**Hand-over after the visit to the frame makers**

Shops that weld tube frames want a two-station robotic MIG/MAG welding cell: a six-axis arm, two turning tables and the equipment that feeds them. The operator loads one table while the arm welds at the other. We would build 60 cells a year. Customers want one supplier for spares, so arm and tables must be ours to repair.

**Work**
- Tacked frames of 22 to 32 mm steel tube, about 700 × 440 × 235 mm and 4 kg. Some are 1 mm too wide or too narrow.
- Each table carries 250 kg on its mounting surface, with the load's centre up to 100 mm from the turning axis, at 180°/s.
- The arm carries 6 kg, torch included, with the centre up to 80 mm ahead of the tool flange and 80 mm off its axis. It returns to a taught point within ±0.2 mm.
- Welding at 350 A, 60% duty.

**Must fit**
- Tool flange ISO 9409-1-40-4-M6, 1.2 mm wire on 300 mm spools of 15 kg, 40-litre gas cylinder.
- 380 V three-phase, 63 A. Most sites have no compressed air.

**Site**
- Floor for the machine with its tables turning, without the arm's sweep: 2.4 × 2.7 m. Equipment beside it: 1.2 × 1.5 m, under 1.7 m high.
- Mounting surface 800 to 1,000 mm above the floor.
- No more than 2,000 kg in all, cylinder and cabinets included.
- Spatter and grinding dust everywhere. When the power fails, nothing may drop or turn.

**Cost**
Works cost of 60,000 euros a cell, bought equipment included.

**Who makes it**
We have machining, sheet metal, welding, painting, plastics printing and electrical assembly in house. Foundries, moulders, forges, gear cutters, heat treaters and grinders are within a day's drive, and drives and welding equipment come through the usual dealers.

# The design

## What has to be held

A table's load, with its risers, rests and clamps counted in, asks for 250 × 9.81 × 0.10 = 245 N m. The steel fixture plate, 1,000 × 800 × 15 mm and 94 kg, lies with its middle 27.5 mm above the axis and adds 25 N m. Each table therefore needs 270 N m, held at any angle.

The arm's worst case is full stretch, level, with 6 kg on the flange. I estimate 19 kg for the upper arm, 18 for the elbow with its wire feeder, 6 for the forearm and 4 for the wrist with its flanges. The shoulder then holds 9.81 × (19 × 0.28 + 18 × 0.56 + 6 × 1.01 + 4 × 1.31 + 6 × 1.5) = 350 N m.

## Where everything stands

| Choice | Taken | Rejected, and why |
|---|---|---|
| Two stations | Arm on a pedestal between two fixed tables | Both tables on a turntable: each is 2.1 m long and sweeps 0.98 m, so the pair has a diagonal of 2.9 m, before the arm has a place |
| Table support | Headstock and tailstock | Headstock alone: 344 kg × 9.81 × 0.8 m = 2,700 N m of tilt on one bearing |
| Base | H of 100 mm channel with 4 mm tread plate, about 320 kg | One 20 mm plate, 2.1 × 1.9 m: 626 kg, which brings the total to about 2,200 kg |
| Wire spool | On the turret | On the elbow: 15.8 × 9.81 × 0.56 = 87 N m more, so 437 N m on a shoulder rated at 412 |
| Clamps | Hand toggles | Air cylinders: most sites have no air |

The table axis lies 845 mm above the floor, which puts the plate's top at 880. The wrist reaches 160 + 560 + √(640² + 130²) = 1,373 mm from the waist. The farthest point of a level frame is 1,104 mm away in plan.

## One drive for the three heavy axes

Waist and both tables share one drive: a 1 kW servo, a 22:82 spur pair and a hollow cycloidal reducer of 32.54:1, together 121:1. It gives 3.18 × 121 × 0.8 = 308 N m, and I rate it at 305. That makes 180 equal sets a year and one set of spares, which serves the cost aim.

The spur pair sits ahead of the reducer. Its 0.2 mm of play at radius 82 becomes 0.2 / 82 / 32.54 × 2,080 = 0.16 mm at the wire tip at full stretch, 2.08 m out. After the reducer it would be 5.1 mm.

## The axes, need against rating

| Axis | Needs, N m | Gives, N m | Drive |
|---|---|---|---|
| Tables | 270 | 305 | as above |
| Waist | 50 kg m² to 170°/s in 0.2 s: 740 | 915 peak | as above |
| Shoulder | 350 | 412 | 1.5 kW, cycloidal 119:1 |
| Elbow | At most 9.81 × (5 × 0.24 + 6 × 0.45 + 4 × 0.75 + 6 × 0.94) = 123, feeder included | 175 | 750 W, cycloidal 119:1 |
| Roll | 22 | 32 | 150 W, belt 32:40, strain wave 80:1 |
| Bend | 9.81 × (6 × 0.30 + 4 × 0.10) = 22 | 24 | 100 W, the same ratios |
| Twist | 6 × 9.81 × 0.08 = 4.7 | 5.4 | 50 W, strain wave 50:1 |

Main bearings come inside the reducers. The bend axis has a floating ball bearing opposite, and each tail a self-aligning take-up unit whose height is set by a screw. Every axis motor has a spring-applied brake. Waist, shoulder and elbow also have cast lugs that meet a soft steel pin in a rubber buffer.

The structure is sized for stiffness. The upper arm sees about 7 MPa at mid-length under the shoulder's 1,029 N m peak. The two 45 mm spine bars of a table sag about 1.3 mm at full load if their ends only rest. With the load 100 mm to one side, the nearer bar sags 2.1 mm. Held ends reduce both to a fifth. Programs are taught with the fixture in place.

## Keeping 350 A out of the bearings

A lead clamped to a turning table would wind up. Current leaves through rests, plate and bars, all bare steel, then through faceplate and hub to a copper ring and a sprung brush. The brush is 40 mm across, so it carries 350 / 12.6 = 28 A/cm². Laminate discs and bushes insulate both ends of each table and the torch holder.

## Seating a frame that is 1 mm out

Two vees under the main tube fix the frame sideways, and two stops fix it lengthwise. The other rests are flat, so a wide or narrow frame still seats. Eleven toggles press the frame against supports straight behind their pads. Each rest stands on two pins and a 3 mm shim, exchanged at try-out.

## Pieces and processes

| Family | Material | Process, and what it asks |
|---|---|---|
| Base, columns, rack | S235 | Sawn and laser-cut stock, welded; column and pedestal seats are faced afterwards |
| Headstock housings, arm foot | Cast iron | Sand cast: 1.2° draft, 3 mm stock on machined faces |
| Turret, upper arm, elbow | Aluminium A356 | Sand cast round cores; 60 a year don't repay a die |
| Forearm, wrist | Aluminium 6061 | Turned and milled |
| Gears | 42CrMo4 | Hobbed, teeth induction-hardened |
| Hubs, flanges, faceplates | C45 | Turned, or laser-cut and milled |
| Rests | Bare S235 | Laser-cut, outline milled |
| Arm covers | PA12 | Printed from nylon powder, without moulds |
| Headstock and tail covers | DC01, 2 mm | Laser-cut, the shells bent and welded |

Reducers, motors, belts, clamps, feeder, torch, controller, power source and transformer are bought. The controller stands on the power source, which keeps the rack to 1.02 m by 1.35 m with its display hood.

## Wires through the joints

The harness runs inside the arm: a 38 mm bore at the waist, 24.5 mm at shoulder and elbow, 14 mm at the roll. At the waist its wires hang free over 345 mm and twist 170 / 0.345 = 490°/m, where the encoder cables bear 600. Plugs are at most 17 mm across, so the harness up to the elbow can be drawn out. The wrist's wires get their plugs once they are through the roll. The torch's hose pack and the wire conduit run outside, where they are quick to change.

## Building and servicing it

1. Weld base, columns and rack, face the seats, paint, then level and anchor the base.
2. Fill the rack. Screw columns and pedestal to the base.
3. Press dowels and cable tubes into the bare reducers, each held by its output, so that no force passes through the bearings.
4. Join turret, waist drive and foot, set them on the pedestal and build the arm out to the tool flange. Thread the harness, close the covers, then fit spool, feeder and torch.
5. Build the headstocks on their columns. Add bars, tailstocks and fixtures, and set all axes by their zero marks.

Table motors come out behind a sheet cover, whose leads have slack to let it off first. The brake leaves with the motor, so a table could then swing with up to 270 N m, and the arm could drop. An M10 screw therefore locks the table first. It goes through one of 24 holes round the faceplate, 15° apart, into the headstock, and takes 270 / 0.182 = 1,480 N. It is only turned in by hand: faceplate and headstock stand 3 mm apart, so a tightened screw would pull on the reducer's bearings. If the motor is dead, a sling in the fixture plate's eyes holds the table while the brake is released to reach a hole. The screw bridges the insulation, so it must be back in its thread beside the motor cover before the drive or the arc starts. Nothing in the model checks that yet: a switch at this thread must be added. The lock is still to be tried at full load. The arm needs a stand before its motors may come out.

## Check against the brief

| Target | Verdict |
|---|---|
| Load one table, weld at the other | The layout allows it; to be tested with the fence and switches, which are fitted on site |
| Frame size | In reach: 1,104 of 1,373 mm; torch access to each seam to be tested |
| Frames 1 mm out | To be tested |
| 250 kg at 100 mm, 180°/s | Met: 270 of 305 N m; motor at 3,640 of 5,000 rpm. There it gives up to 270 × 3.14 / 0.8 = 1,060 W, just over its 1 kW, but only briefly, as the load's torque rises and falls with each turn |
| 6 kg at the flange | To be tested. On estimated masses every axis holds it; tightest are twist, 4.7 of 5.4 N m, and bend, 22 of 24, and the hose pack's pull comes on top. It must be worked out first: beyond 2 N m at the bend or 0.7 at the twist, that axis needs a larger drive |
| ±0.2 mm | Not shown: the waist's spur pair alone can give 0.16 mm at full stretch. The play of all six axes must be summed, then tested |
| 350 A, 60% | Power source, torch and brush are rated for 350 A; heating at 60%, also in the welding sockets, to be tested. These are of the 50-70 size, as the next smaller, 35-50, is usually rated little over 300 A at 60% |
| Flange, wire, spool, cylinder | Met: four M6 on a 40 mm circle, 1.2 mm wire, a 300 mm spool of 15 kg, a 40-litre cylinder. The tool flange's rim is 78 mm across, where the standard has 50, so its front 6 mm are turned down to a 50 mm shoulder. They come out of its 10 mm thickness, as each millimetre of added length would cost the bend 0.06 N m |
| 380 V, 63 A | Met: 37 + 9 = 46 A |
| Machine floor | Met: 2.17 × 2.42 of 2.4 × 2.7 m |
| Equipment | Met: 1.02 × 1.35 of 1.2 × 1.5 m, 1.46 of 1.7 m high |
| Surface height | Met: 880 mm, within 800 to 1,000 |
| 2,000 kg | About 1,900 kg, estimated from the parts; leads fitted on site are still to be added, and all to be weighed |
| Holds without power | Brake on every axis motor, but the parts list lacks its torque. It must name at least 270 / 121 = 2.2 N m for a table and 350 / 119 = 2.9 for the shoulder; holding to be tested |
| Spatter and dust | To be tested; the nylon covers and the vented drum round the brush are the doubts. If they fail, sheet metal covers and filtered vents must replace them |
| 60,000 euros | Not costed; the parts list must be priced before release. Served by the shared drive, stock sections, printed covers and hand clamps |

Besides the missing switch for the tables' locking screws, one need is missed: the arm's motors can't yet be changed safely, as the model has no stand for it. Still to be worked out are the pose in which the arm is propped, where the stand bears on upper arm, forearm and base, and its strength against the shoulder's 350 N m. It must then be tried at full load.

Weak spots that stay open:
- With the torch body on top, the controller stops the bend 50° above the forearm's line to spare the hose pack. The pack also limits roll and twist.
- Near tables and spool mast, software zones shorten the arm's travel. Each seam's pose has to be worked out within these limits.
- Each table's hub, faceplates and bars are reamed together and stay a set. Customers must be asked whether they take spares as whole sets.
- The forearm's shrink fit needs dry ice to assemble, and its tube covers the roll reducer's screws. How a repair draws it out is to be settled before release.

design.py (build123d, millimetres) builds the pieces and their assembly, and ends with product, the parts list, where each made piece names the folder of its shop programs. Its other words: bodies: what moves as one, the first standing still; joins: how the copies of a body hold; joints: a tree, each at 0 in the pose drawn; stops: copies that meet at the end of a range; loops: pins that close a linkage; couples: gears, screws, belts and cables; cables: drawn only; order: each copy with the way it comes from, and how far; show: about six seconds of the product at work; stands: false if it is held, hung or bolted down; mounted: what a wall, door or bench holds; yearly: how many are made in a year; spec: the ratings, loads, sizes and flows of such a product; drives: what moves each axis; tools: tool points with their payload; harnesses: wires and cables with their ends, holds and runs, cut to length; tolerances: datums, sizes and fits that matter, by piece. Part 1 of 6:

FILE: design.py
"""Two-station robotic MIG/MAG welding cell: a six-axis arm between two positioners on an H base, and its equipment rack."""

import math
from collections import defaultdict, namedtuple
from contextlib import contextmanager
from functools import cache

from build123d import *


# ---------------------------------------------------------------- directions and patterns
UP, DOWN = Rot(0, 0, 0), Rot(180, 0, 0)  # each turns a piece's z axis that way
NEAR, FAR = Rot(90, 0, 0), Rot(-90, 0, 0)
AHEAD, BACK = Rot(0, 90, 0), Rot(0, -90, 0)
ACROSS = Location(Plane.YZ)  # a plate that stands across the rails
ON_Z, UNDER_Z = (Align.CENTER, Align.CENTER, Align.MIN), (Align.CENTER, Align.CENTER, Align.MAX)


def polar(r, angle):
    return r * math.cos(math.radians(angle)), r * math.sin(math.radians(angle))


def circle_of(d, count, z=0, start=0):
    return [Pos(*polar(d / 2, start + 360 * k / count), z) for k in range(count)]


def grid(xs, ys, z=0):
    return [Pos(x, y, z) for x in xs for y in ys]


def both(a):
    return -a, a


def within(frame, places, then=UP):
    return [frame * place * then for place in places]


# ---------------------------------------------------------------- standards
PITCH = {3: 0.5, 4: 0.7, 5: 0.8, 6: 1, 8: 1.25, 10: 1.5, 12: 1.75, 16: 2}
TAP_DRILL = {3: 2.5, 4: 3.3, 5: 4.2, 6: 5, 8: 6.8, 10: 8.5, 12: 10.2, 16: 14}
CLEAR = {3: 3.4, 4: 4.5, 5: 5.5, 6: 6.6, 8: 9, 10: 11, 12: 13.5, 16: 17.5}
CAP_HEAD = {3: 5.5, 4: 7, 5: 8.5, 6: 10, 8: 13, 10: 16, 12: 18, 16: 24}
HEX_KEY = {3: 2.5, 4: 3, 5: 4, 6: 5, 8: 6, 10: 8, 12: 10, 16: 14}
LOW_HEAD_KEY = {3: 2, 4: 2.5, 5: 3, 6: 4, 8: 5}
NUT = {3: (5.5, 2.4), 4: (7, 3.2), 8: (13, 6.8), 16: (24, 14.8)}
WASHER = {6: (6.4, 12, 1.6), 16: (17, 30, 3)}
HEAVY_WASHER = {10: (10.5, 28, 4), 12: (13, 30, 6)}  # DIN 6340 and DIN 7349
DOWEL, DOWEL_L, DOWEL_IN = 10, 30, 14  # the usual dowel, and how deep it is pressed
PIN, PIN_L, PIN_IN = 6, 24, 12  # the small one
TABLE_DOWEL_L = 40  # passes the insulating disc
TWIST_PIN, TWIST_PIN_L, TWIST_PIN_IN = 4, 12, 6.5  # pressed into the twist hub, whose screws then draw it into the reducer's output
TOOL_PIN_BACK = 6  # the tool flange's dowel is pressed through it so far, and is drawn into the twist hub likewise
THUMB_L, INSERT_D, INSERT_L = 16, 6, 8  # DIN 464 M5, and a heat-set insert for it
MARK_D, MARK_DEPTH = 3, 2  # a dot on each side of a joint; the two stand in line at its zero
SLIP, TIGHT = 0.06, 0.08  # off a spigot that slides in, and on one that is pressed in
GLUE_GAP = 0.02  # a side, round a bonded bush
PILOT_PLAY = 0.08  # off the pilots of motors and reducers
LEAD = 0.4  # lead-in of bores and spigots
RING_LEAD, RING_LEAD_ANGLE = 2, 30  # depth and slope of the lead-in of a bore that an O-ring enters
STOCK, DRAFT = 3, 1.2  # on castings

# ---------------------------------------------------------------- base and columns
BASE_L, BASE_W, RAIL_W, BRIDGE_W = 2100, 1900, 420, 530
RAIL_Y, BRIDGE_L = (BASE_W - RAIL_W) / 2, BASE_W - 2 * RAIL_W
CHANNEL_H, CHANNEL_W, CHANNEL_T = 100, 50, 6  # flanges and wall
RIB_T, RIB_HOLE = 8, 64  # the tables' leads enter the rails from the rack's side, and pass ribs and treads
RIB_HOLES = grid(both(80), [0])
RAIL_RIBS, BRIDGE_RIBS = (-940, -750, -240, 240, 750, 940), (-420, -214, 214, 420)
TREAD_T, LUG_L, LUG_W, LUG_H, LUG_PITCH = 4, 36, 6, 1.4, 58
PAD, PAD_T, PLATE_T = 370, 20, 20
SKIM = 2  # milled off every seat of base and columns after welding
DECK_Z = CHANNEL_H + TREAD_T
FLANGE_Z = DECK_Z + PAD_T
COLUMN_Z = FLANGE_Z + PLATE_T
FLANGE, FLANGE_BOLTS, CABLE_HOLE = 330, 142, 130
STATIONS = {"near": -RAIL_Y, "far": 695}
FAR_PAD_SHIFT = 25
HEAD_X, TAIL_X, TABLE_Z = -846, 850, 845
HEAD_COLUMN, TAIL_COLUMN, COLUMN_WALL, COLUMN_R = 250, 200, 8, 12
HEAD_TOP_Z, TAIL_TOP_Z = 625, 720
HEAD_TOP, TAIL_TOP = (400, 325), 300
HEAD_BOLTS, TAIL_BOLTS = grid((-30, 168), both(143)), grid(both(120), both(120))
COLUMN_DOWELS, HEAD_DOWELS = grid(both(147), [0]), grid([-30], both(110))
LEAD_OUT = 130  # the leads leave a column so far below its top
# The arm's leads go in at the bridge's side, straight under the pedestal and up it; the lined windows pass a hand, or the power plug (63 x 100) beside the other leads
LEAD_WINDOW, GROMMET_T, GROMMET_LIP, BRIDGE_ENTRY_Y, PEDESTAL_HOLE = (140, 80, 24), 2, 3.5, -70, 200
PEDESTAL_PAD, PEDESTAL_PAD_T, PEDESTAL_Z = (BRIDGE_W - 2 * CHANNEL_W, 2 * BRIDGE_RIBS[2] - RIB_T), 25 - SKIM, DECK_Z + 4  # rises through the tread
ROBOT_X, ROBOT_Z = 20, 725
PEDESTAL_FOOT, PEDESTAL_TOP, FOOT_BOLTS = 420, 370, 158
PEDESTAL_BOLTS = [p for p in grid((-180, 0, 180), (-180, 0, 180)) if p.position.length]
PEDESTAL_DOWELS, FOOT_DOWELS = [Pos(90, 180), Pos(-90, -180)], [Pos(125, 165), Pos(-125, -165)]
FLOOR_PLATE, FLOOR_T, GUSSET_H = (120, 100), 12, 88
BRACKET_X, BRIDGE_BRACKET_Y = 605, 70

# ---------------------------------------------------------------- bought drives
# A reducer's flange seats on z = 0, its pilot lies below, and its output looks up.
Reducer = namedtuple("Reducer", "flange flange_t bolts count m pilot below top out_d out_z out_bolts out_count out_m out_bore in_bore in_d hub_d hub_z hub_bolts hub_m")
HOLLOW_RV = Reducer(222, 22, 205, 8, 10, 186, 25, 45, 150, 50, 120, 6, 10, 50, 54, 70, 90, -40, 74, 5)  # waist and positioners
SHOULDER_RV = Reducer(190, 24, 176, 12, 8, 160, 24, 47, 135, 52, 105, 6, 12, 28.2, 40, 52, 0, 0, 0, 0)
ELBOW_RV = Reducer(146, 20, 135, 12, 6, 122, 20, 40, 105, 45, 80, 6, 10, 28.2, 40, 52, 0, 0, 0, 0)
ROLL_WAVE = Reducer(90, 7, 82, 12, 4, 72, 23.5, 19, 62, 22, 42, 8, 4, 16.2, 19, 24, 32, -32.5, 25.5, 3)
BEND_WAVE = Reducer(80, 7, 71, 8, 3, 62, 2.5, 20, 54, 24, 34, 6, 4, 25, 19, 31, 32, -5.5, 25.5, 3)
TWIST_WAVE = Reducer(74, 7, 65, 8, 3, 56, 12, 19, 46, 22, 36, 6, 4, 10, 8, 16, 0, 0, 0, 0)
CYCLOIDAL = HOLLOW_RV, SHOULDER_RV, ELBOW_RV
# Shoulder and elbow are sealed units: a lip seal runs at each end of the hollow input, so that motor and liner stay dry.
# Their grease is changed through two ways in the output, at these angles, from a nipple and a plug under the upper arm's lids.
SEALED, INPUT_SEAL, PORT_RING = {SHOULDER_RV: (60, 240), ELBOW_RV: (120, 300)}, (52, 68, 8), (8, 1.5)
PORT_SEAT_D, PORT_SEAT_DEPTH = PORT_RING[0] + 2 * PORT_RING[1], 0.8 * PORT_RING[1]
OUTPUT_BACK = 2.3
# A motor's flange face is z = 0, and its shaft points up. Brake and absolute encoder are in its rear, with a socket for each lead.
Motor = namedtuple("Motor", "flange flange_t body length spigot shaft_d shaft_l bore bolts m socket_x power")
SERVO_1000 = Motor(100, 10, 100, 155, 95, 19, 40, 0, 115, 8, 22, "Mini-Fit 2x3")
SERVO_1500 = Motor(152, 12, 120, 145, 90, 40, 22, 31, 136, 8, 40, "Mini-Fit 2x3")
SERVO_750 = Motor(116, 10, 92, 116, 70, 40, 18, 31, 104, 6, 32, "Mini-Fit 2x3")
SERVO_100 = Motor(40, 5, 40, 95, 30, 8, 25, 0, 46, 3, 9, "Micro-Fit 2x3")
SERVO_150 = SERVO_100._replace(length=107)
SERVO_50 = SERVO_100._replace(length=86, shaft_l=13)
ENCODER_PLUG = "JST PA 6"  # latched
SOCKETS = {"Mini-Fit 2x3": (10, 14.2, 9), "Micro-Fit 2x3": (7.3, 10.3, 6), ENCODER_PLUG: (5.7, 14.4, 4.5)}
SPIGOT_H, RECESS, CORD, SHAFT_FLAT = 2.5, 3, 2, 1
MODULE, GEAR_TEETH, PINION_TEETH, BACKLASH = 2, 82, 22, 0.1
GEAR_CENTRES = MODULE * (GEAR_TEETH + PINION_TEETH) / 2
GEAR_Z, GEAR_W, PINION_Z, PINION_HUB, PINION_W = -53, 16, -66, 11, 20  # along the hollow reducer's axis
KEY, KEY_L, KEY_DEPTH = 6, 25, 3.5  # DIN 6885
MOTOR_Z, CHAMBER_D, CHAMBER_Z, PINION_BORE = -76, 176, -56, 54
SEAL, GREASE_PORTS = (48, 72, 8), [Pos(*polar(70, a), CHAMBER_Z - 12) * DOWN for a in (-80, -125)]  # nipple and outlet plug, both set with thread sealant
MOTOR_RING_D, MOTOR_RING_SEAT = 80, SPIGOT_H + 0.8 * CORD  # an O-ring under the motor's spigot
MOTOR_SEAL = (SERVO_1000.shaft_d, 35, 7)  # DIN 3760: this motor's face is a wall of the grease chamber, so it is bought with its oil seal, the lip toward the gears
CABLE_TUBE_BORE, CABLE_TUBE_LIP, CABLE_TUBE_SEAT_Z = 38, 60, 31
SEAL_TAPER, SEAL_LEAD = (44.4, 5), 1.2  # DIN 3760: the tube's end and the length of its 20 degree taper; the lead-in of the seal's seat
BELT_PITCH, BELT_W, MOTOR_TEETH, INPUT_TEETH = 3, 9, 32, 40  # HTD 3M
PULLEY_W, PULLEY_HUB, PULLEY_GAP, PULLEY_PILOT = 12.3, 5, 5.5, 2
ROLL_CENTRES, BEND_CENTRES = 58.4, 171  # belts of 225 and 450
TIE_POSTS = {"Short tie post": (4, 20), "Tie post": (4, 40), "Long tie post": (4, 80)}  # thread, length

# ---------------------------------------------------------------- positioners
FACE_D, FACE_T, FACE_BORE, FACE_SPIGOT = 420, 20, 45, 86
HEAD_FACE_X, TAIL_FACE_X, HEAD_SEAT_X = -589, 640, -777
DISC_T, HUB_D, RING_D, RING_W = 4, 165, 185, 75  # insulation, hub and return ring
HUB_L = HEAD_FACE_X - FACE_T - HEAD_SEAT_X - HOLLOW_RV.out_z - DISC_T
FACE_BOLTS, FACE_DOWELS = ([Pos(*polar(70, a)) for a in angles] for angles in ((60, 120, 240, 300), (0, 180)))
FACE_CUP, HUB_CUP, TAIL_CUP = 11, 22, 15  # depths of the counterbores in faceplate, hub and tail flange
BUSH_D, BUSH_T, BUSH_NECK, BUSH_L, DOWEL_BUSH_D, DOWEL_BUSH_L, DOWEL_BUSH_BORE = 32, 3, 13, 19, 16, 24, 10.05
DRUM_R, DRUM_WALL, DRUM_REAR, DRUM_FRONT, DRUM_PARTING = 186, 12, -68, 165, 30  # from the reducer's seat
HEAD_SOLE = TABLE_Z - HEAD_TOP_Z
SOLE_W, SOLE_REAR, SOLE_FRONT, NECK_FRONT, NECK_HALF = 322, -123, 122, 85, 136
VENT_D, VENTS = 7, [Pos(*polar(143, a), DRUM_REAR) * DOWN for a in range(75, 286, 30)]  # for the brush's heat
BRUSH_Z, BRUSH_PAD, BRUSH_HOLDER_D, BRUSH_D, BRUSH_BOLTS = 105, 190, 52, 40, 37
# Before a table's motor comes out, an M10 screw through the faceplate locks the table to the brush pad; otherwise it rests in the column's top
LOCK_THREAD, LOCK_REST = Pos(22, 181, DRUM_FRONT), Pos(-175, 140)
LOCK_HOLES = [Rot(0, 0, a) * LOCK_THREAD for a in range(0, 360, 15)]
RING_Z = BRUSH_Z - BRUSH_D / 2 - 5
RING_SCREWS = [Pos(0, 0, RING_W - 22) * Rot(0, 0, a) * AHEAD * Pos(0, 0, RING_D / 2) for a in (0, 120, 240)]  # hold the ring when it is hot
SHEET_T, SHEET_R = 2, 2
HOOD_W, HOOD_L, HOOD_TOP, HOOD_BOTTOM, HOOD_CHAMFER = 200, 248, -24, -190, 28  # motor cover, from the table's axis
HOOD_LUG, HOOD_SCREWS = 24, (80, 155)
Shell = namedtuple("Shell", "hole flange bolts")
SMALL_SHELL, LARGE_SHELL, SOCKET_REAR = Shell(34, 46, 36), Shell(53, 63.5, 49.2), 14  # the large one is size 36 of MIL-DTL-5015
HOOD_SOCKETS = [(-100, y) for y in both(35)]
BAR_D, BAR_Y, BAR_FLAT, BAR_SEAT = 45, 120, 20, 4
BAR_PIN_R = 15.5  # two pins at each end clock a bar's flat to the faceplate
BAR_L = TAIL_FACE_X - HEAD_FACE_X + 2 * BAR_SEAT
TAIL_FLANGE_T, SPINDLE_D, SPINDLE_SEAT, SPINDLE_L = 35, 50, 44, 180
GUIDE_X, GUIDE_W, GUIDE_H, GUIDE_T, GUIDE_GAP = 800, 200, 245, 15, 103  # takes a UCT210
GUIDE_BOLT, TAKE_UP_TOP, TAKE_UP_EYE, TAKE_UP_NUT, HEIGHT_SCREW_L = 76, 90, 16, (46, 36, 18), 150
TAKE_UP_NUT_Z = TAKE_UP_TOP - TAKE_UP_EYE - TAKE_UP_NUT[2]
GROOVE_GAP, GIB_PITCH, GIB_L, GIB_THREAD = 102, 70, 60, 22  # gib screws clamp the unit by the floors of its grooves
BOX, BOX_H, BOX_WINDOW, BOX_TOP_SLOT = 285, 303, 80, (84, 50)
TAIL_BASE = BOX - 2 * SHEET_T

# ---------------------------------------------------------------- fixtures, from the table's axis and the plate's top
FIXTURE_X, FIXTURE_L, FIXTURE_W, FIXTURE_T = 50, 1000, 800, 15
FIXTURE_BOLTS, BAR_FLAT_L = (-400, -150, 222, 535), FIXTURE_L + 10
FIXTURE_DOWELS, DOWEL_SLOT = (-300, 500), 14  # one in each bar; the second enters a slot that points at the first
TUBE_D, BRACE_D, MAIN_D, MAIN_X, BEND_OUTSIDE = 25, 22, 32, (8, 540), 62.5  # the frame that is being welded
WORK_TOP, FRAME_Y, LOOP_X, LOOP_Y, LOOP_FAR, CROSS_X = 120, 50, -150, -235, -10, 20
UPRIGHT_X, UPRIGHT_FOOT, LUG_Z, FOOTREST_X, FOOTREST_Y, HOOP_Y, STRUT_X = 345, 25, 70, 430, (-280, 160), 125, (-35, 195)
CLAMP_REACH, CLAMP_PAD_Z, CLAMP_PAD_D, CLAMP_SQUEEZE, CLAMP_H, CLAMP_BOLTS = 80, 25, 16, 0.04, 175, 16
# Spindles and pads are all metal. Each spindle is set about 0.3 long by its two nuts, so that the bar springs and presses with 0.8 kN (0.3 kN on the slope)
CLAMP_PAD_T, CLAMP_BAR_Z, SWIVEL_Z = 7, (39, 54), 27
BAR_PIVOT, HANDLE_PIVOT, BAR_PIN, HANDLE_PIN, HANDLE_OPEN = (-14, 46), (12, 16), (12, 46), (14, 76), 55  # shut, the link stands 2 past dead centre; open, the bar is upright
RISER, RISER_BOLTS = 70, both(20)
RISERS = {"Riser 30": 30, "Riser 95": 95, "Dark riser 95": 95, "Riser 150": 150, "Riser 170": 170, "Riser 185": 185, "Riser 235": 235}
RISER_STEPS = {"Riser 170": (35, 0, 25), "Riser 235": (65, 170, 235)}  # a foot and a head: overhang to the rear, from, to
SIDE_CLAMPS = {"Riser 170": Pos(0, -RISER / 2, LUG_Z) * NEAR, "Riser 235": Pos(0, RISER / 2, 150) * FAR}  # both push the frame toward the headstock
NEST, NEST_AT, NEST_BOLTS = (140, 200, 30), (450, -215), both(70)
NEST_GROOVE_Y, NEST_GROOVE_W, NEST_GROOVE_DEPTH = -30, 16, 18
TUBE_Z, MAIN_Z, FOOTREST_Z = WORK_TOP - TUBE_D / 2, WORK_TOP - MAIN_D / 2, NEST[2] + TUBE_D / 2
STRUT_Z, SIDE_PAD = RISERS["Riser 185"] + CLAMP_PAD_Z - TUBE_D / 2, RISER / 2 + CLAMP_PAD_Z
HOOP_X, HOOP_R, HOOP_SLOPE, HOOP_RUN = FOOTREST_X - 2, BEND_OUTSIDE - BRACE_D / 2, 25, 270  # the footrest lifts past the stop of the hoop's leg
HOOP_CENTRE = Vector(HOOP_X - HOOP_R, HOOP_Y, RISERS["Riser 235"] + CLAMP_PAD_Z - BEND_OUTSIDE)
HOOP_WAY, STRUT_WAY = (Vector(1, 0, 0).rotate(Axis.Y, -a) for a in (HOOP_SLOPE, HOOP_SLOPE + 90))
HOOP_START = HOOP_CENTRE + STRUT_WAY * HOOP_R - HOOP_WAY * HOOP_RUN
SLOPE_PAD_X = HOOP_START.X + ((RISERS["Riser 150"] + CLAMP_PAD_Z - HOOP_START.Z) * HOOP_WAY.X - BRACE_D / 2) / HOOP_WAY.Z - CLAMP_PAD_D / 2
HOOP_PAD_X = HOOP_X + BRACE_D / 2 - SIDE_PAD
LOCATOR_W, LOCATOR_T, LOCATOR_R = 45, 20, 4.5
HOOP_REST_FOOT, HOOP_REST_Z = (-66, -30), 130  # from its pad; the overhang leaves room for the nozzle
# Each rest stands on two pins and a shim, which is exchanged in steps of 0.1 at try-out, and is screwed down from above. A stop has both screws in a heel behind it
Sole = namedtuple("Sole", "shim ends height screws pins")
SHIM_T, REST_SOLE, STOP_SOLE = 3, Sole("Rest shim", both(41), 15, both(33), both(15)), Sole("Stop shim", (-112, 0), 20, (-104, -81), (-48, -10))
STOP_TOES = {"Upright seat": LOCATOR_W / 2, "Hoop rest": 4}
# Each pad presses the work onto a rest straight below it. The two main grooves fix the frame across the table, the stops opposite the side clamps along it; the other rests are flat.
# The second groove is shimmed 0.1 high, so that the clamps of hoop and footrest, one on each side, draw the main tube into it.
CLAMPS = [  # the pad's x and y, the clamp's heading, its riser, the rest and its heading
    (-53, LOOP_Y, 90, "Dark riser 95", "Locator", 90), (160, LOOP_Y, 90, "Riser 95", "Locator", 90), (-82, LOOP_FAR, 90, "Riser 95", "Locator", 90),
    (50, FRAME_Y, 0, "Riser 95", "Main locator", 90), (UPRIGHT_X, LOOP_Y, 90, "Riser 170", "Upright seat", 0), (-15, HOOP_Y, -90, "Riser 185", "Strut rest", 0),
    (SLOPE_PAD_X, HOOP_Y, -90, "Riser 150", "Slope rest", 0), (HOOP_PAD_X, HOOP_Y, -90, "Riser 235", "Hoop rest", 0), (FOOTREST_X, -60, 180, "Riser 30", "Low rest", 90)]
RISERS_AT = [(riser, Pos(x, y) * Rot(0, 0, heading) * Pos(-CLAMP_REACH, 0)) for x, y, heading, riser, _, _ in CLAMPS]
RESTS_AT = [(rest, Pos(x, y) * Rot(0, 0, heading)) for x, y, _, _, rest, heading in CLAMPS] + [("Main locator", Pos(520, FRAME_Y) * Rot(0, 0, 90))]


def on_hoop(x, out=0):
    """Above x on the hoop's sloping run, so far out from its middle."""
    start = HOOP_START + STRUT_WAY * out
    return start + HOOP_WAY * ((x - start.X) / HOOP_WAY.X)


def on_strut(z):
    return HOOP_START + STRUT_WAY * ((z - HOOP_START.Z) / STRUT_WAY.Z)


BENT_TUBES = [  # loop, hoop and strut
    ([(UPRIGHT_X, LOOP_Y, TUBE_Z), (LOOP_X, LOOP_Y, TUBE_Z), (LOOP_X, LOOP_FAR, TUBE_Z), (CROSS_X + 14, LOOP_FAR, TUBE_Z)], TUBE_D),
    ([HOOP_START, on_hoop(HOOP_X), (HOOP_X, HOOP_Y, FOOTREST_Z)], BRACE_D),
    ([(STRUT_X[1], FRAME_Y, MAIN_Z), on_strut(MAIN_Z + 6), on_strut(STRUT_Z), (STRUT_X[0], HOOP_Y, STRUT_Z)], TUBE_D),
]

# ---------------------------------------------------------------- arm
SHOULDER_X, SHOULDER_Z, UPPER_L, ELBOW_OFFSET, FOREARM_L, WRIST_L = 160, 450, 560, 130, 640, 205
POSE = {"waist": 37, "shoulder": -11.5, "elbow": -27, "roll": 0, "bend": 54, "twist": 0}
RANGE = {"waist": (-170, 170), "shoulder": (-90, 155), "elbow": (-180, 85), "roll": (-270, 270), "bend": (-106, 104), "twist": (-400, 400)}
# Shoulder and elbow have their whole ranges in the aisle between the tables, with the other axes at these angles.
# Elsewhere the controller's interference zones end their travel before a table or the spool's mast
# The bend has its whole range with the torch body turned to the feeder's side. With the body on top a zone ends it at -50, so that the hose pack keeps a radius of 5 diameters
WRIST_UP = {"twist": 90, "bend": -90}
FREE_AT = {"shoulder": {"waist": 0, "elbow": -77, **WRIST_UP}, "elbow": {"waist": 0, "shoulder": 15, **WRIST_UP}, "bend": {"twist": WRIST_UP["twist"]}}
FOOT = Pos(ROBOT_X, 0, ROBOT_Z)
TURRET = FOOT * Rot(0, 0, POSE["waist"])
UPPER = TURRET * Pos(SHOULDER_X, 0, SHOULDER_Z) * Rot(0, POSE["shoulder"], 0)
ELBOW = UPPER * Pos(0, 0, UPPER_L) * Rot(0, POSE["elbow"], 0)
FOREARM = ELBOW * Pos(0, 0, ELBOW_OFFSET)
WRIST = FOREARM * Pos(FOREARM_L, 0, 0) * Rot(0, POSE["bend"], 0)

FOOT_FLANGE, FOOT_FLANGE_T, PLINTH, PLINTH_H, FOOT_R, FOOT_WALL, FOOT_H = 385, 18, 365, 46, 181, 11, 200
WAIST_SEAT_Z, FOOT_DECK, FOOT_BORE = 178, (112, 123), 60
WAIST_OUT_Z, FOOT_BOSS_Z = WAIST_SEAT_Z - HOLLOW_RV.out_z, 110
PANEL_X, PANEL_Z, PANEL, PANEL_T, WINDOW = -198, 70, (226, 96), 3, (200, 70)  # connector plate
PANEL_AT = Location(Plane((PANEL_X, 0, PANEL_Z), (0, -1, 0), (-1, 0, 0)))
PANEL_BOLTS, PANEL_SOCKETS = grid((-95, 0, 95), both(41.5)), {"power": (Pos(68, 0), LARGE_SHELL), "signal": (Pos(11, -12), SMALL_SHELL)}
GAS_INLET = Pos(15, 24)
BOARD, BOARD_T, BOARD_X, BOARD_HOLES, BOARD_POST = (88, 62), 1.6, -54, grid(both(39), both(26)), 10
SIGNAL_HEADER_AT, CELL_AT = (-17, -16), (26, 18)  # pin 1 on the board
ENCODER_HEADERS = {"J2": (-16, -2, 180, ("elbow", "shoulder", "waist")), "J3": (-8, 0, 0, ("roll", "bend", "twist"))}  # pin 1, turn and axes
CELL_PEGS = within(Pos(*CELL_AT), (Pos(-2.8, -6), Pos(-49.2, 6)))  # of an AA holder, Keystone 2460
FOOT_EARTH, BASE_EARTH = Pos(-120, -75, FOOT_DECK[0]) * DOWN, Pos(-170, 90)
# Just beyond the range of waist, shoulder and elbow, a cast lug meets a buffer on a soft steel pin, which bends in a crash at full speed
Stop = namedtuple("Stop", "r angle d length depth buffer_d lug_w")
WAIST_STOP, SHOULDER_STOP, ELBOW_STOP, BUFFER_L = Stop(146, 180, 20, 70, 28, 25, 20), Stop(122, 105, 16, 50, 23, 24, 16), Stop(102, 275, 16, 50, 23, 24, 16), 25
LUG_ROOT = 55  # a buttress so long behind each lug of shoulder and elbow keeps its root under 40 MPa when the pin folds at 20 kN
WAIST_PIN = Pos(*polar(WAIST_STOP.r, WAIST_STOP.angle), 150)
WAIST_BOSS = (54, 90)  # the pin's seat is long in the lug's way, so that the pin folds before the grey iron splits
WAIST_MOTOR_WAY = Rot(0, 0, 80)  # between the spool and the shoulder cover
WAIST_SEAT = Pos(0, 0, WAIST_SEAT_Z) * WAIST_MOTOR_WAY * DOWN
SKIRT_R, SKIRT_Z, TURRET_PARTING, TURRET_TOP = 195, 175, 206, 247
SKIRT_INSIDE = [(179, TURRET_PARTING + 1), (184, FOOT_H), (184.5, SKIRT_Z)]  # steps in above the foot, so that the wall thickens toward the deck that feeds it
# Two bent strips hold the harness on the waist's axis, 345 apart: its loose wires twist 490 degrees a metre at most, where the encoder cables bear 600
WAIST_TIES, STAY_T, STAY_W, STAY_X, STAY_TAB = (48, 393), 3, 16, -9, (3, 12)  # each bends away just beside its tie, so that the twisting wires don't rub on it
FOOT_STAY = [(-128, FOOT_DECK[0] - STAY_T / 2), (-90, FOOT_DECK[0] - STAY_T / 2), (-90, 72), (-30, 72), (STAY_X, WAIST_TIES[0] + STAY_TAB[0]), (STAY_X, WAIST_TIES[0] - STAY_TAB[1])]
TURRET_STAY = [(-60, TURRET_TOP + STAY_T / 2), (-27, TURRET_TOP + STAY_T / 2), (-27, 372), (STAY_X, WAIST_TIES[1] - STAY_TAB[0]), (STAY_X, WAIST_TIES[1] + STAY_TAB[1])]
FOOT_STAY_BOLTS, TURRET_STAY_BOLTS = within(UP, grid((-120, -104), [0], FOOT_DECK[0]), DOWN), grid((-54, -43), [0], TURRET_TOP)
FOOT_STAY_WAY, TURRET_STAY_WAY = Rot(0, 0, 180), Rot(0, 0, -50)
WAIST_FACE_D, MOTOR_PAD, GATE = 260, 108, (36, 18)
FOOT_MARK, SKIRT_MARK = (Rot(0, 0, 110) * Pos(r, 0, SKIRT_Z + up) * AHEAD for r, up in ((FOOT_R - 2.5, -7), (SKIRT_R - 0.8, 7)))
CONE = [(236, 84, -52, 92, 88), (275, 96, -66, 100, 64), (320, 114, -78, 114, 50), (365, 126, -80, 120, 47), (420, 144, -80, 104, 44), (450, 158, -80, 92, 42)]  # z, middle, half-axes
CONE_WALL = 14
SHOULDER_R, SHOULDER_INNER, SHOULDER_NEAR, SHOULDER_FAR = 105, 91, -130, -30
ARM_Y = -138  # the faces of both reducers that carry the upper arm
SHOULDER_SEAT = Pos(SHOULDER_X, ARM_Y + SHOULDER_RV.out_z, SHOULDER_Z) * NEAR
SHOULDER_RIM = Pos(SHOULDER_X, SHOULDER_FAR, SHOULDER_Z) * FAR
SHOULDER_COVER_L, COVER_WALL, SHOULDER_COVER_BOLTS = 180, 2.5, circle_of(196, 4)
# A cover and a shield shut the waist motor, its plugs and the harness in against spatter
SHIELD_Y, SHIELD_T, COVER_REAR, COVER_TOP, COVER_GAP = -35, 4, -49, 462, 0.6
COVER_PLAN = [(COVER_REAR, -80), (178, -80), (178, 15), (142, 108), (82, 154), (20, 178), (COVER_REAR, 174)]
COVER_SIDE = [(-119, 200), (200, 200), (200, COVER_TOP), (21, COVER_TOP), (-119, 332)]
TURRET_COVER_BOLTS = [Pos(x, y, TURRET_TOP) for x, y in ((COVER_REAR - 6, 50), (COVER_REAR - 6, 145), (165.5, 64))]
SHIELD = [(COVER_REAR, TURRET_TOP), (0, TURRET_TOP), (7, 275), (41, 320), (52, 345), (64, 365), (74, 385), (74, COVER_TOP), (COVER_REAR, COVER_TOP)]
SHIELD_BOLTS = grid((-41, -21), [SHIELD_Y - 12], TURRET_TOP)
WING, WING_NEAR, WING_FAR = [(-219, 232), (-219, 294), (-87, 407), (-11, 407), (-11, 232)], -126, -92  # carries the spool
WING_BOLTS = [Pos(x, WING_FAR, z) * FAR for x, z in ((-160, 300), (-75, 300), (-75, 365))]
SPOOL_AT, SPOOL_D, SPOOL_W, SPOOL_BORE = (-136, 527), 300, 103, 50.5  # ISO 544 S300
SPOOL_Z, DRIVE_PIN = 18, Pos(44.5, 0)  # from the mast; the pin that drives the hub, as ISO 544
DRIVE_PIN_D, DRIVE_HOLE = 9, 10  # it enters the standard's smallest hole even 0.5 off its place
# The hub's brake: a spring of 17 N/mm presses with 150 N, which drags with 1.5 N m and stops a full spool within 35 mm of wire from 18 m/min
BRAKE_D, BRAKE_Z, BRAKE_T, STUB_D, STUB_L = 68, 6, 2, 16, 114
SPRING_D, SPRING_WIRE, SPRING_COILS, SPRING_L, SPRING_FREE = 26, 3, 4, 26, 35
MAST_X, MAST_W, MAST_T, MAST_Z, MAST_LIP = -116, 128, 8, (280, 738), 130
MAST_R = 10
MAST_WINDOWS, MAST_SLOT = ((-91, 673), (-125, 580), (-88, 449)), (-149, 661)
GUIDE_AT = Pos(-114, -30, MAST_Z[1])  # where the wire enters its conduit
GUIDE_D, GUIDE_TOP, GUIDE_MOUTH, TRUMPET_R, TRUMPET_Z = 44, 72, -40, 150, 46  # the socket's trumpet bends the wire no more than the spool does
CONDUIT_D, CONDUIT_SEAT, GUIDE_BOLTS = 14, 50, grid(both(44), [0], -MAST_T)
CONDUIT_LOOP = [  # places and ways
    ((-175, 35, 865), (-0.5, 0.8, -0.2)), ((-170, 195, 805), (0.3, 0.9, -0.5)), ((-160, 385, 730), (-0.3, 1, 0.1)),
    ((-270, 450, 740), (-0.9, -0.3, 0)), ((-325, 300, 765), (0.1, -1, 0.3)), ((-295, 5, 880), (0.1, -0.8, 0.6))]

ARM_BOW, ARM_W, ARM_T, RIDGE_W, ARM_WALL = 80, 180, 65, 76, 11
HUB_POCKET, HUB_FLOOR, HUB_HOLE, MOUTH_LIP = 140, 18, 50, 55
SHOULDER_FLAT = [(-130, -110), (130, -110), (130, 52), (-29, 103), (-80, 72), (-130, -30)]
ELBOW_FLAT = [(-105, 412), (-29, 403), (130, 515), (130, 680), (-160, 680), (-160, 545)]
SHOULDER_LID_BOLTS = [Pos(*polar(79, a), ARM_T) for a in (60, 180, 260, 340)]
ELBOW_LID_BOLTS = [Pos(0, UPPER_L) * Pos(*polar(79, a), ARM_T) for a in (20, 100, 180, 300)]
ARM_POSTS = [Pos(-21, 58, HUB_FLOOR), Pos(-27, UPPER_L - 42, HUB_FLOOR)]
ARM_EARTH = Pos(-58, UPPER_L, HUB_FLOOR)
LID_T, SHOULDER_PLUG, ELBOW_CAP, CAP_HOLE = 3, 65, 85, 56

ELBOW_R, ELBOW_HALF, ELBOW_DRUM, ELBOW_WALL, ROLL_X = 88, 50, 130, 10, 100
ELBOW_TOP, ELBOW_FRONT, ELBOW_LUG_Z = 177, ROLL_X + STOCK + 1, (ELBOW_HALF - 1, 126)
ELBOW_BOX = [(-84, 0), (-95, 58), (-66, ELBOW_TOP), (ELBOW_FRONT, ELBOW_TOP), (ELBOW_FRONT, 82), (70, 30)]
ELBOW_FLOOR = ELBOW_HALF - ELBOW_WALL
ELBOW_INNER = 75  # the drum's core narrows to this radius at the floor, so that the wall thickens from the rim toward the risers
ELBOW_SEAT = Pos(0, ARM_Y + ELBOW_RV.out_z, 0) * NEAR
ELBOW_COVER_BOLTS = [(-62, -55), (62, -55), (-88.5, 60), (-58, 171), (90, 170)]
ROLL_SEAT, ROLL_SEAT_DEPTH = Pos(ROLL_X, 0, ELBOW_OFFSET) * AHEAD, 25
MOTOR_PLATE_T = 3
ROLL_MOTOR_X = ROLL_X + ROLL_WAVE.hub_z + PULLEY_PILOT - PULLEY_W - PULLEY_HUB - PULLEY_GAP
ROLL_MOTOR_Z = ELBOW_OFFSET - ROLL_CENTRES
ROLL_BRACKET_BOLTS = [Pos(x, -ELBOW_FLOOR, 104) * FAR for x in (11, 29)]
ELBOW_POST = Pos(0, -ELBOW_FLOOR, ELBOW_OFFSET + 8) * FAR
HUB_END, TUBE_SPIGOT, TUBE_SPIGOT_L, FOREARM_BORE, HUB_FLOOR_T = 168, 54, 28, 40, 10
FOREARM_D, HUB_NECK = (65, 60), 71
HUB_SCREWS = [Pos(0, 0, 155) * Rot(0, 0, a) * AHEAD * Pos(0, 0, HUB_NECK / 2) for a in range(0, 360, 60)]
TUBE_BOLTS = [Pos(*polar(25, a)) for a in (67.5, 112.5, 247.5, 292.5)]
LINERS = {"Shoulder liner": (28, 1.5, 220), "Elbow liner": (28, 1.5, 180), "Roll liner": (16, 1, 90)}  # d, wall, length
LINER_BUSH_L = 8  # a bush in the motor's rear carries the liner's free end and covers its edge
CARRIER_X, CARRIER_HALF, CARRIER_H, CARRIER_KNEE, FORK_R, FORK_HALF, FORK_ROOT = 385, 52, 70, 520, 44, 39, 578
CARRIER_SOCKET, CARRIER_BORE, CARRIER_ROOM = 5, 28, (400, 564, 48)
BEND_SEAT = Pos(FOREARM_L, -CARRIER_HALF - BEND_WAVE.flange_t, 0) * FAR
BEND_MOTOR = Pos(FOREARM_L - BEND_CENTRES, -CARRIER_HALF, 0) * NEAR
BEND_PLATE_BOLTS, BEND_PLATE_POST = grid(both(32), both(27.5)), Pos(-40, 9) * DOWN
SIDE_COVER_H, SIDE_COVER_BOLTS = 30, [Pos(x, y) for x, half in ((394, 27), (570, 32)) for y in both(half)]
TRUNNION_D, TRUNNION_BOLTS, CARRIER_POST = 50, circle_of(62, 4, start=45), Pos(574, CARRIER_HALF, 7) * FAR
BEARING, BEARING_SEATS, BEARING_FLOAT = (25, 47, 12), (24.99, 46.98), 0.5  # 6005 in N7; it floats on g6, as the reducer's bearing holds the wrist endwise
TRUNNION_JACKS = circle_of(62, 2, start=90)  # threads to draw it out
BODY_REAR, BODY_FRONT, BODY_HALF, BODY_H, BODY_CHAMFERS = -37, 165, 37, 76, (9, 5)
BODY_ROOM, BODY_LID_BOLTS = (-30, 148, 22, 28), grid((42, 120), both(27))  # rear, front, half width, ceiling
BODY_POST = Pos(28, -8, BODY_ROOM[3]) * DOWN
TWIST_SEAT, TWIST_SEAT_DEPTH = Pos(BODY_FRONT, 0, 0) * AHEAD, 28
TOOL_D, TOOL_BOLTS, TOOL_RECESS, TOOL_DOWEL = 78, circle_of(40, 4, start=45), 25, Pos(-20, 0)  # ISO 9409-1-40-4-M6
TOOL_T, TOOL_RIM_T, TOOL_SHOULDER_D, TOOL_RIM_BOLTS = 10, 4, 50, circle_of(67, 6, start=30)  # the rim lies behind the standard's 50 mm shoulder
TORCH_TILT, TORCH_BARREL, NECK_BEND_X, NECK_ANGLE, NECK_L, STICK_OUT = 10.5, 40, 345, 30.5, 160, 243
TORCH = Pos(184, 0, 145) * Rot(0, TORCH_TILT, 0)
NOZZLE = Pos(NECK_BEND_X, 0, 0) * Rot(0, NECK_ANGLE, 0) * AHEAD
HOLDER_T, HOLDER_W, HOLDER_DROP, CLAMP_X, CLAMP_T = 10, 50, -40, 128, 30
HOLDER_R = 15
INSULATOR_D, INSULATOR_T, TORCH_BUSH_D, TORCH_BUSH_T, TORCH_BUSH_NECK, TORCH_BUSH_BORE = TOOL_D, 3, 14, 2, 9, 6.1  # between tool flange and holder
HOLDER_X = WRIST_L + INSULATOR_T
HOLDER_BOLTS = grid(both(13), [-73])
FEEDER, FEEDER_PLATE_T, WIRE_Y, WIRE_Z = (-120, 56, -128, -56, 146, 308), 6, -92, 228
FEEDER_PLATE_BOLTS, FEEDER_BOLTS = grid((-45, 55), (122, 148)), grid((-100, 38), (192, 250))
FEEDER_MOTOR, FEEDER_MOTOR_D = (-35, 50, 240), 66
P_CLIP_D = 15  # diameter of the cable, pipe or hose that it holds
P_CLIP_W = 15  # width of the steel band
P_CLIP_T = 1  # thickness of the band
P_CLIP_LINER = 1.8  # thickness of the rubber under the band
P_CLIP_BEND = 1.5  # inner radius of the upper leg's bend
P_CLIP_HOLE = 6.4  # screw hole
P_CLIP_HX = 16.0  # from the bundle's axis to the screw
P_CLIP_END = 23.5  # from the bundle's axis to the legs' end
P_CLIP_RUN = 7.08  # straight rubber on the lower leg
P_CLIP_ARC = 292  # how far the rubber goes round the loop
P_CLIP_WIDE = 17.4  # width over the rubber
WELD_STUD_Z = 290  # the welding lead is bolted on and clipped at this height
WELD_STUD, LEAD_CLIP = Pos(25, FEEDER[3], WELD_STUD_Z) * FAR, Pos(-95, FEEDER[3], WELD_STUD_Z - P_CLIP_HX) * FAR
GUARD_D, GUARD_R = 8, 30
GUARD = [(x, WIRE_Y - 20, z) for x, z in ((FEEDER[0], 292), (-206, 292), (-206, 156), (FEEDER[0], 156))]

# ---------------------------------------------------------------- rack
RACK_X, RACK_Y = (-2545, -2250, -1530), (-785, -65, 440)
RACK_TUBE, RACK_WALL, RACK_R = 40, 2, 4
TALL_H, LOW_H, GUARD_H, GUARD_MID, PANEL_RAILS = 1410, 800, 895, 440, (925, 1160)
BAY, LOW_BAY, GAS_BAY = RACK_X[2] - RACK_X[1], RACK_Y[2] - RACK_Y[1], RACK_X[1] - RACK_X[0]
RACK_TUBES = {  # length over all, mitred ends
    "Rack sill": (RACK_X[2] - RACK_X[0], 2), "Rack side sill": (RACK_Y[2] - RACK_Y[0], 2), "Rack joist": (RACK_Y[2] - RACK_Y[0] - 2 * RACK_TUBE, 0),
    "Rack rail": (BAY - 2 * RACK_TUBE, 0), "Tall post": (TALL_H - 2 * RACK_TUBE, 0), "Low post": (LOW_H - 2 * RACK_TUBE, 0), "Roof rail": (BAY, 2),
    "Low roof rail": (LOW_BAY, 1), "Guard post": (GUARD_H - RACK_TUBE, 1), "Guard top rail": (GAS_BAY, 1), "Guard rail": (GAS_BAY - RACK_TUBE, 0)}
ROOF_INSET, ROOF_SCREW, RACK_FLOOR_T = 8, 180, 6
RACK_FLOOR_Z = RACK_TUBE + RACK_FLOOR_T
CABINET_AT, CABINET, SOURCE_H, CONTROLLER_H = (-1888, -444), (575, 570), 502, 716
CABINET_FEET = grid(both(170), both(CABINET[1] / 2 + 12))
MAINS_GLAND, MAINS_GLAND_D, MAINS_GLAND_L = Pos(-CABINET[0] / 2, 190, 40) * BACK, 40, 30  # M32
TRANSFORMER_AT, TRANSFORMER = (-1880, 155), (560, 340, 665)
TRANSFORMER_FEET = grid(both(170), both(TRANSFORMER[1] / 2 + 12))
EARTH_STUD, EARTH_SEAT = Pos(-2130, 380), 5
DISPLAY_AT, DISPLAY, TOUCH_BOLTS = (-1805, 1055), (385, 272, 120), grid(both(120), both(60))
TOUCH_T, SCREEN, SCREEN_T, SCREEN_ROOM, SCREEN_BED = 75, (174, 114), 2, 1.5, 1  # the glass lies on a foam bed
SCREEN_Z = TOUCH_T - SCREEN_T
GAS_AT, GAS_D, GAS_H = (-2400, -605), 232, 1416
STRAP_T, SADDLE_BACK = 2, RACK_X[1] - GAS_AT[0]  # a strap holds the cylinder in a saddle
SADDLE_AT = Pos(*GAS_AT, GUARD_H - RACK_TUBE - PLATE_T)
STRAP_BOLTS = [Pos(SADDLE_BACK - 25, side * GAS_D / 2, PLATE_T / 2) * turn for side, turn in ((-1, NEAR), (1, FAR))]


# ================================================================ features
def spun(profile, at=UP, mode=Mode.ADD):
    """Revolves (radius, height) corners about the z axis of a place."""
    section = Face(Wire.make_polygon([(r, 0, z) for r, z in profile]))
    add(at * Solid.revolve(section, 360, Axis.Z), mode=mode)


def block(x0, x1, y0, y1, z0, z1, mode=Mode.ADD):
    with Locations(((x0 + x1) / 2, (y0 + y1) / 2, (z0 + z1) / 2)):
        Box(abs(x1 - x0), abs(y1 - y0), abs(z1 - z0), mode=mode)


def boss(places, d, height):
    with Locations(*places):
        Cylinder(d / 2, height, align=ON_Z)


def bore(places, d, depth):
    with Locations(*places):
        Cylinder(d / 2, depth, align=UNDER_Z, mode=Mode.SUBTRACT)


def tap(places, m, depth):
    """A blind thread, drilled three pitches deeper."""
    bore(places, m, depth)
    bore(places, TAP_DRILL[m], depth + 3 * PITCH[m])


def countersink(places, m, depth):
    bore(places, CLEAR[m], depth)
    with Locations(*places):
        Cone(m / 2, 1.74 * m, 1.24 * m, mode=Mode.SUBTRACT)


def ring_lead(at, d, depth=RING_LEAD):
    flare = depth * math.tan(math.radians(RING_LEAD_ANGLE))
    spun([(0, -depth), (d / 2, -depth), (d / 2 + flare, 0), (0, 0)], at, Mode.SUBTRACT)


def mark(*places):
    bore(within(UP, places, Pos(0, 0, 1)), MARK_D, MARK_DEPTH + 1)


def outline(corners, radius=0):
    face = Face(Wire.make_polygon([(x, y, 0) for x, y in corners]))
    face = face if face.normal_at().Z > 0 else Face(Wire.make_polygon([(x, y, 0) for x, y in corners[::-1]]))
    return face.fillet_2d(radius, face.vertices()) if radius else face


def oblong(x0, x1, y0, y1, radius=0):
    return outline([(x0, y0), (x1, y0), (x1, y1), (x0, y1)], radius)


def centred(length, width, radius=0):
    return oblong(*both(length / 2), *both(width / 2), radius)


def disc(d):
    return Face(Wire.make_circle(d / 2))


def slot(length, width):
    with BuildSketch(mode=Mode.PRIVATE) as sketch:
        SlotOverall(length, width)
    return sketch.face()


def plate(face, thickness, *holes):
    """A flat piece on z = 0 with through holes, each given as (places, diameter)."""
    with BuildPart() as part:
        extrude(face, thickness)
        for places, d in holes:
            bore([Pos(p.position.X, p.position.Y, thickness) for p in places], d, thickness)
    return part.part

def folded(middle, thickness, radius, y0, y1):
    """Adds a sheet from y0 to y1 whose middle runs through (x, z) corners, bent with that inner radius."""
    with BuildSketch(Plane.XZ.offset(-y1), mode=Mode.PRIVATE) as section:
        with BuildLine():
            corners = [Vector(*p) for p in middle]
            ways = [(b - a).normalized() for a, b in zip(corners, corners[1:])]
            normals = [Vector(-w.Y, w.X) for w in (ways[0], *ways, ways[-1])]
            mitres = [(a + b) * (thickness / 2 / (1 + a.dot(b))) for a, b in zip(normals, normals[1:])]
            Polyline(*[p + m for p, m in zip(corners, mitres)], *[p - m for p, m in zip(corners, mitres)][::-1], close=True)
        make_face()
        for p, m, a, b in zip(corners[1:], mitres[1:], ways, ways[1:]):
            inward = m * math.copysign(1, a.cross(b).Z)
            fillet(section.vertices().sort_by_distance(p + inward)[0], radius)
            fillet(section.vertices().sort_by_distance(p - inward)[0], radius + thickness)
    extrude(section.sketch, y1 - y0, dir=(0, -1, 0))


def square_tube(side, wall, radius, length):
    with BuildPart() as part:
        extrude(centred(side, side, radius), length)
        extrude(centred(side - 2 * wall, side - 2 * wall, radius - wall), length, mode=Mode.SUBTRACT)
    return part.part


def round_tube(d, wall, length):
    return plate(disc(d), length, ([UP], d - 2 * wall))


def bent_rod(corners, radius, d, wall=0):
    with BuildPart() as part:
        with BuildLine() as path:
            FilletPolyline(*corners, radius=radius)
        with BuildSketch(Plane(corners[0], z_dir=Vector(corners[1]) - Vector(corners[0]))):
            Circle(d / 2)
            if wall:
                Circle(d / 2 - wall, mode=Mode.SUBTRACT)
        sweep(path=path.wire())
    return part.part


def involute_teeth(teeth):
    """The outline of a 20 degree spur gear with a tooth on +x."""
    pitch_r = MODULE * teeth / 2
    base_r, root_r, tip_r = pitch_r * math.cos(math.radians(20)), pitch_r - 1.25 * MODULE, pitch_r + MODULE

    def unrolled(r):
        pressure = math.acos(min(base_r / r, 1))
        return math.tan(pressure) - pressure

    def flank(r, side, k):
        half = (math.pi * MODULE / 2 - BACKLASH) / (2 * pitch_r) + unrolled(pitch_r) - unrolled(r)
        return polar(r, 360 * k / teeth + side * math.degrees(half))

    start_r, edges = max(base_r, root_r), []
    for k in range(teeth):
        for side in (-1, 1):
            edges.append(Edge.make_three_point_arc(*(flank(r, side, k) for r in (start_r, pitch_r, tip_r))))
            if start_r > root_r:
                edges.append(Edge.make_line(flank(root_r, side, k), flank(start_r, side, k)))
        edges += [Edge.make_line(flank(tip_r, -1, k), flank(tip_r, 1, k)), Edge.make_line(flank(root_r, 1, k), flank(root_r, -1, k + 1))]
    return Face(Wire.combine(edges)[0])


# ================================================================ base and columns
def channel(length):
    with BuildPart() as part:
        extrude(oblong(*both(CHANNEL_H / 2), 0, CHANNEL_W), length / 2, both=True)
        extrude(oblong(*both(CHANNEL_H / 2 - CHANNEL_T), CHANNEL_T, CHANNEL_W), length / 2, both=True, mode=Mode.SUBTRACT)
    return part.part


def make_rail_side():
    return channel(BASE_L - 2 * RIB_T)


def make_bridge_side():
    return channel(BRIDGE_L)


BRIDGE_ENTRY = Pos(0, 0, BRIDGE_ENTRY_Y) * NEAR * Rot(0, 0, 90)


def lead_window(out=0):
    length, width, radius = LEAD_WINDOW
    return centred(length + 2 * out, width + 2 * out, radius + out)


def make_bridge_entry():
    with BuildPart() as part:
        add(channel(BRIDGE_L))
        extrude(BRIDGE_ENTRY * lead_window(), -CHANNEL_T, mode=Mode.SUBTRACT)
    return part.part


def grommet(wall):
    """A rubber U strip, glued round a window's edge."""
    with BuildPart() as part:
        extrude(Pos(0, 0, GROMMET_T) * (lead_window(GROMMET_LIP) - lead_window(-GROMMET_T)), -wall - 2 * GROMMET_T)
        fillet([edge for end in part.faces().filter_by(Axis.Z) for edge in end.inner_wires()[0].edges()], GROMMET_T)
        extrude(lead_window(2 * GROMMET_LIP) - lead_window(), -wall, mode=Mode.SUBTRACT)
    return part.part


def make_rail_end():
    return plate(centred(RAIL_W, CHANNEL_H), RIB_T)


def make_rail_entry():
    return plate(centred(RAIL_W, CHANNEL_H), RIB_T, (RIB_HOLES, RIB_HOLE))


def rib(width, *holes):
    """Its ends lie in the channels; its middle stands on the floor and carries the tread."""
    ends, middle = centred(width - 2 * CHANNEL_T, CHANNEL_H - 2 * CHANNEL_T - 0.6), centred(width - 2 * CHANNEL_W - 2, CHANNEL_H)
    return plate((ends + middle).face(), RIB_T, *holes)


def make_rail_rib():
    return rib(RAIL_W, (RIB_HOLES, RIB_HOLE))


def make_bridge_rib():
    return rib(BRIDGE_W)


def lug_field(columns, rows, bare=0):
    """x, y and angle of a tread plate's lugs, which lie crosswise in turn; a band is left bare for the pedestal."""
    lugs = [((i - (columns - 1) / 2) * LUG_PITCH, (j - (rows - 1) / 2) * LUG_PITCH, 45 if (i + j) % 2 else 135) for i in range(columns) for j in range(rows)]
    return [lug for lug in lugs if abs(lug[0]) >= bare]


RAIL_LUGS, BRIDGE_LUGS = lug_field(22, 7), lug_field(18, 8, PEDESTAL_FOOT / 2 + LUG_L / 2)
COLUMN_BOLTS = grid(both(FLANGE_BOLTS), both(FLANGE_BOLTS))


def tread(face, lugs, *holes):
    with BuildPart(mode=Mode.PRIVATE) as lug:
        extrude(centred(LUG_L + 2 * LUG_H, LUG_W + 2 * LUG_H), LUG_H, taper=45)
    with BuildPart() as part:
        add(plate(face, TREAD_T, *holes))
        add([Pos(x, y, TREAD_T) * Rot(0, 0, a) * lug.part for x, y, a in lugs])
        add([Pos(x, y, 0) * Rot(0, 0, a) * lug.part for x, y, a in lugs], mode=Mode.SUBTRACT)
    return part.part


RAIL_TREAD_HOLES = [([Pos(HEAD_X, -12)], RIB_HOLE)]
BRIDGE_TREAD_WINDOW = [side + 2 for side in PEDESTAL_PAD[::-1]]


def make_rail_tread():
    return tread(centred(BASE_L, RAIL_W), RAIL_LUGS, *RAIL_TREAD_HOLES)


def make_bridge_tread():
    return tread(centred(BRIDGE_L, BRIDGE_W) - centred(*BRIDGE_TREAD_WINDOW), BRIDGE_LUGS)


def make_near_pad():
    return plate(centred(PAD, PAD, 3), PAD_T, (COLUMN_BOLTS, 16), (COLUMN_DOWELS, DOWEL), ([UP], CABLE_HOLE))


def make_far_pad():
    return plate(Pos(0, FAR_PAD_SHIFT) * centred(PAD, PAD, 3), PAD_T, (COLUMN_BOLTS, 16), (COLUMN_DOWELS, DOWEL), ([UP], CABLE_HOLE))


def make_pedestal_pad():
    """Welded to both channels and two ribs, and faced with the columns' pads."""
    return plate(centred(*PEDESTAL_PAD, 3), PEDESTAL_PAD_T, (PEDESTAL_BOLTS, 16), (PEDESTAL_DOWELS, DOWEL), ([UP], PEDESTAL_HOLE))


def make_floor_plate():
    return plate(oblong(*both(FLOOR_PLATE[0] / 2), -FLOOR_PLATE[1], 0, 8), FLOOR_T, (grid(both(34), [-65]), CLEAR[16]))


def make_floor_gusset():
    return plate(outline([(0, 0), (0, GUSSET_H), (-40, GUSSET_H), (-85, 25), (-85, 0)]), FLOOR_T, ([Pos(-36, 42)], 24))


def make_column_flange():
    return plate(centred(FLANGE, FLANGE, 3), PLATE_T, (COLUMN_BOLTS, CLEAR[16]), (COLUMN_DOWELS, DOWEL), ([UP], CABLE_HOLE))


def lead_outlet(length):
    return Pos(-HEAD_COLUMN / 2, 0, length - LEAD_OUT) * BACK


def cable_column(length):
    with BuildPart() as part:
        add(square_tube(HEAD_COLUMN, COLUMN_WALL, COLUMN_R, length))
        extrude(lead_outlet(length) * lead_window(), -COLUMN_WALL, mode=Mode.SUBTRACT)
    return part.part


def make_head_column():
    return cable_column(HEAD_TOP_Z - PLATE_T - COLUMN_Z)


def make_tail_column():
    return square_tube(TAIL_COLUMN, COLUMN_WALL, COLUMN_R, TAIL_TOP_Z - PLATE_T - COLUMN_Z)


def make_head_top():
    return plate(centred(*HEAD_TOP, 3), PLATE_T, (HEAD_BOLTS, CLEAR[12]), (HEAD_DOWELS, DOWEL), ([LOCK_REST], 10))


def make_tail_top():
    return plate(centred(TAIL_TOP, TAIL_TOP, 3), PLATE_T, (TAIL_BOLTS, 12))


def make_pedestal_foot():
    return plate(centred(PEDESTAL_FOOT, PEDESTAL_FOOT, 3), PLATE_T, (PEDESTAL_BOLTS, CLEAR[16]), (PEDESTAL_DOWELS, DOWEL), ([UP], PEDESTAL_HOLE), ([BASE_EARTH], 6))


def make_pedestal_column():
    return cable_column(ROBOT_Z - PEDESTAL_Z - 2 * PLATE_T)


def make_pedestal_top():
    middle = Pos(ROBOT_X, 0)
    return plate(middle * centred(PEDESTAL_TOP, PEDESTAL_TOP, 3), PLATE_T, (within(middle, grid(both(FOOT_BOLTS), both(FOOT_BOLTS))), 16), (within(middle, FOOT_DOWELS), DOWEL))


# ================================================================ screws and small bought parts
def hex_socket(across, top, depth):
    with BuildSketch(Plane.XY.offset(top), mode=Mode.PRIVATE) as key:
        RegularPolygon(across / 2, 6, major_radius=False)
    extrude(key.sketch, -depth, mode=Mode.SUBTRACT)


def make_cap_screw(m, length):
    with BuildPart() as part:
        spun([(0, -length), (m / 2, -length), (m / 2, 0), (CAP_HEAD[m] / 2, 0), (CAP_HEAD[m] / 2, m), (0, m)])
        hex_socket(HEX_KEY[m], m, 0.55 * m)
    return part.part


def make_button_screw(m, length):
    with BuildPart() as part:
        spun([(0, -length), (m / 2, -length), (m / 2, 0), (0.95 * m, 0), (0.86 * m, 0.22 * m), (0.5 * m, 0.55 * m), (0, 0.55 * m)])
        hex_socket(LOW_HEAD_KEY[m], 0.55 * m, 0.35 * m)
    return part.part


def make_sunk_screw(m, length):
    with BuildPart() as part:
        spun([(0, -length), (m / 2, -length), (m / 2, -0.62 * m), (1.12 * m, 0), (0, 0)])
        hex_socket(LOW_HEAD_KEY[m], 0, 0.44 * m)
    return part.part


def make_set_screw(m, length):
    with BuildPart() as part:
        Cylinder(m / 2, length, align=UNDER_Z)
        hex_socket(m / 2, 0, 0.4 * m)
    return part.part


def make_tapping_screw():
    with BuildPart() as part:
        spun([(0, -13), (2.1, -13), (2.1, 0), (4, 0), (4, 1.8), (2.5, 3), (0, 3)])
    return part.part


def make_height_screw():
    with BuildPart() as part:
        with BuildSketch():
            RegularPolygon(12, 6, major_radius=False)
        extrude(amount=10)
        boss([DOWN], 16, HEIGHT_SCREW_L)
    return part.part


def make_washer(m):
    bore_d, d, thickness = WASHER[m]
    return plate(disc(d), thickness, ([UP], bore_d))


def make_heavy_washer(m):
    bore_d, d, thickness = HEAVY_WASHER[m]
    return plate(disc(d), thickness, ([UP], bore_d))


def hex_nut(m, across, height):
    with BuildPart() as part:
        with BuildSketch():
            RegularPolygon(across / 2, 6, major_radius=False)
            Circle(m / 2, mode=Mode.SUBTRACT)
        extrude(amount=height)
    return part.part


def make_nut(m):
    return hex_nut(m, *NUT[m])


def make_gas_inlet():
    with BuildPart() as part:
        add(hex_nut(12, 14, 4))
        spun([(1.5, -12), (6, -12), (6, 14), (2, 14), (2, 2), (1.5, 2)])
    return part.part


def make_gas_inlet_nut():
    return hex_nut(12, 14, 4)
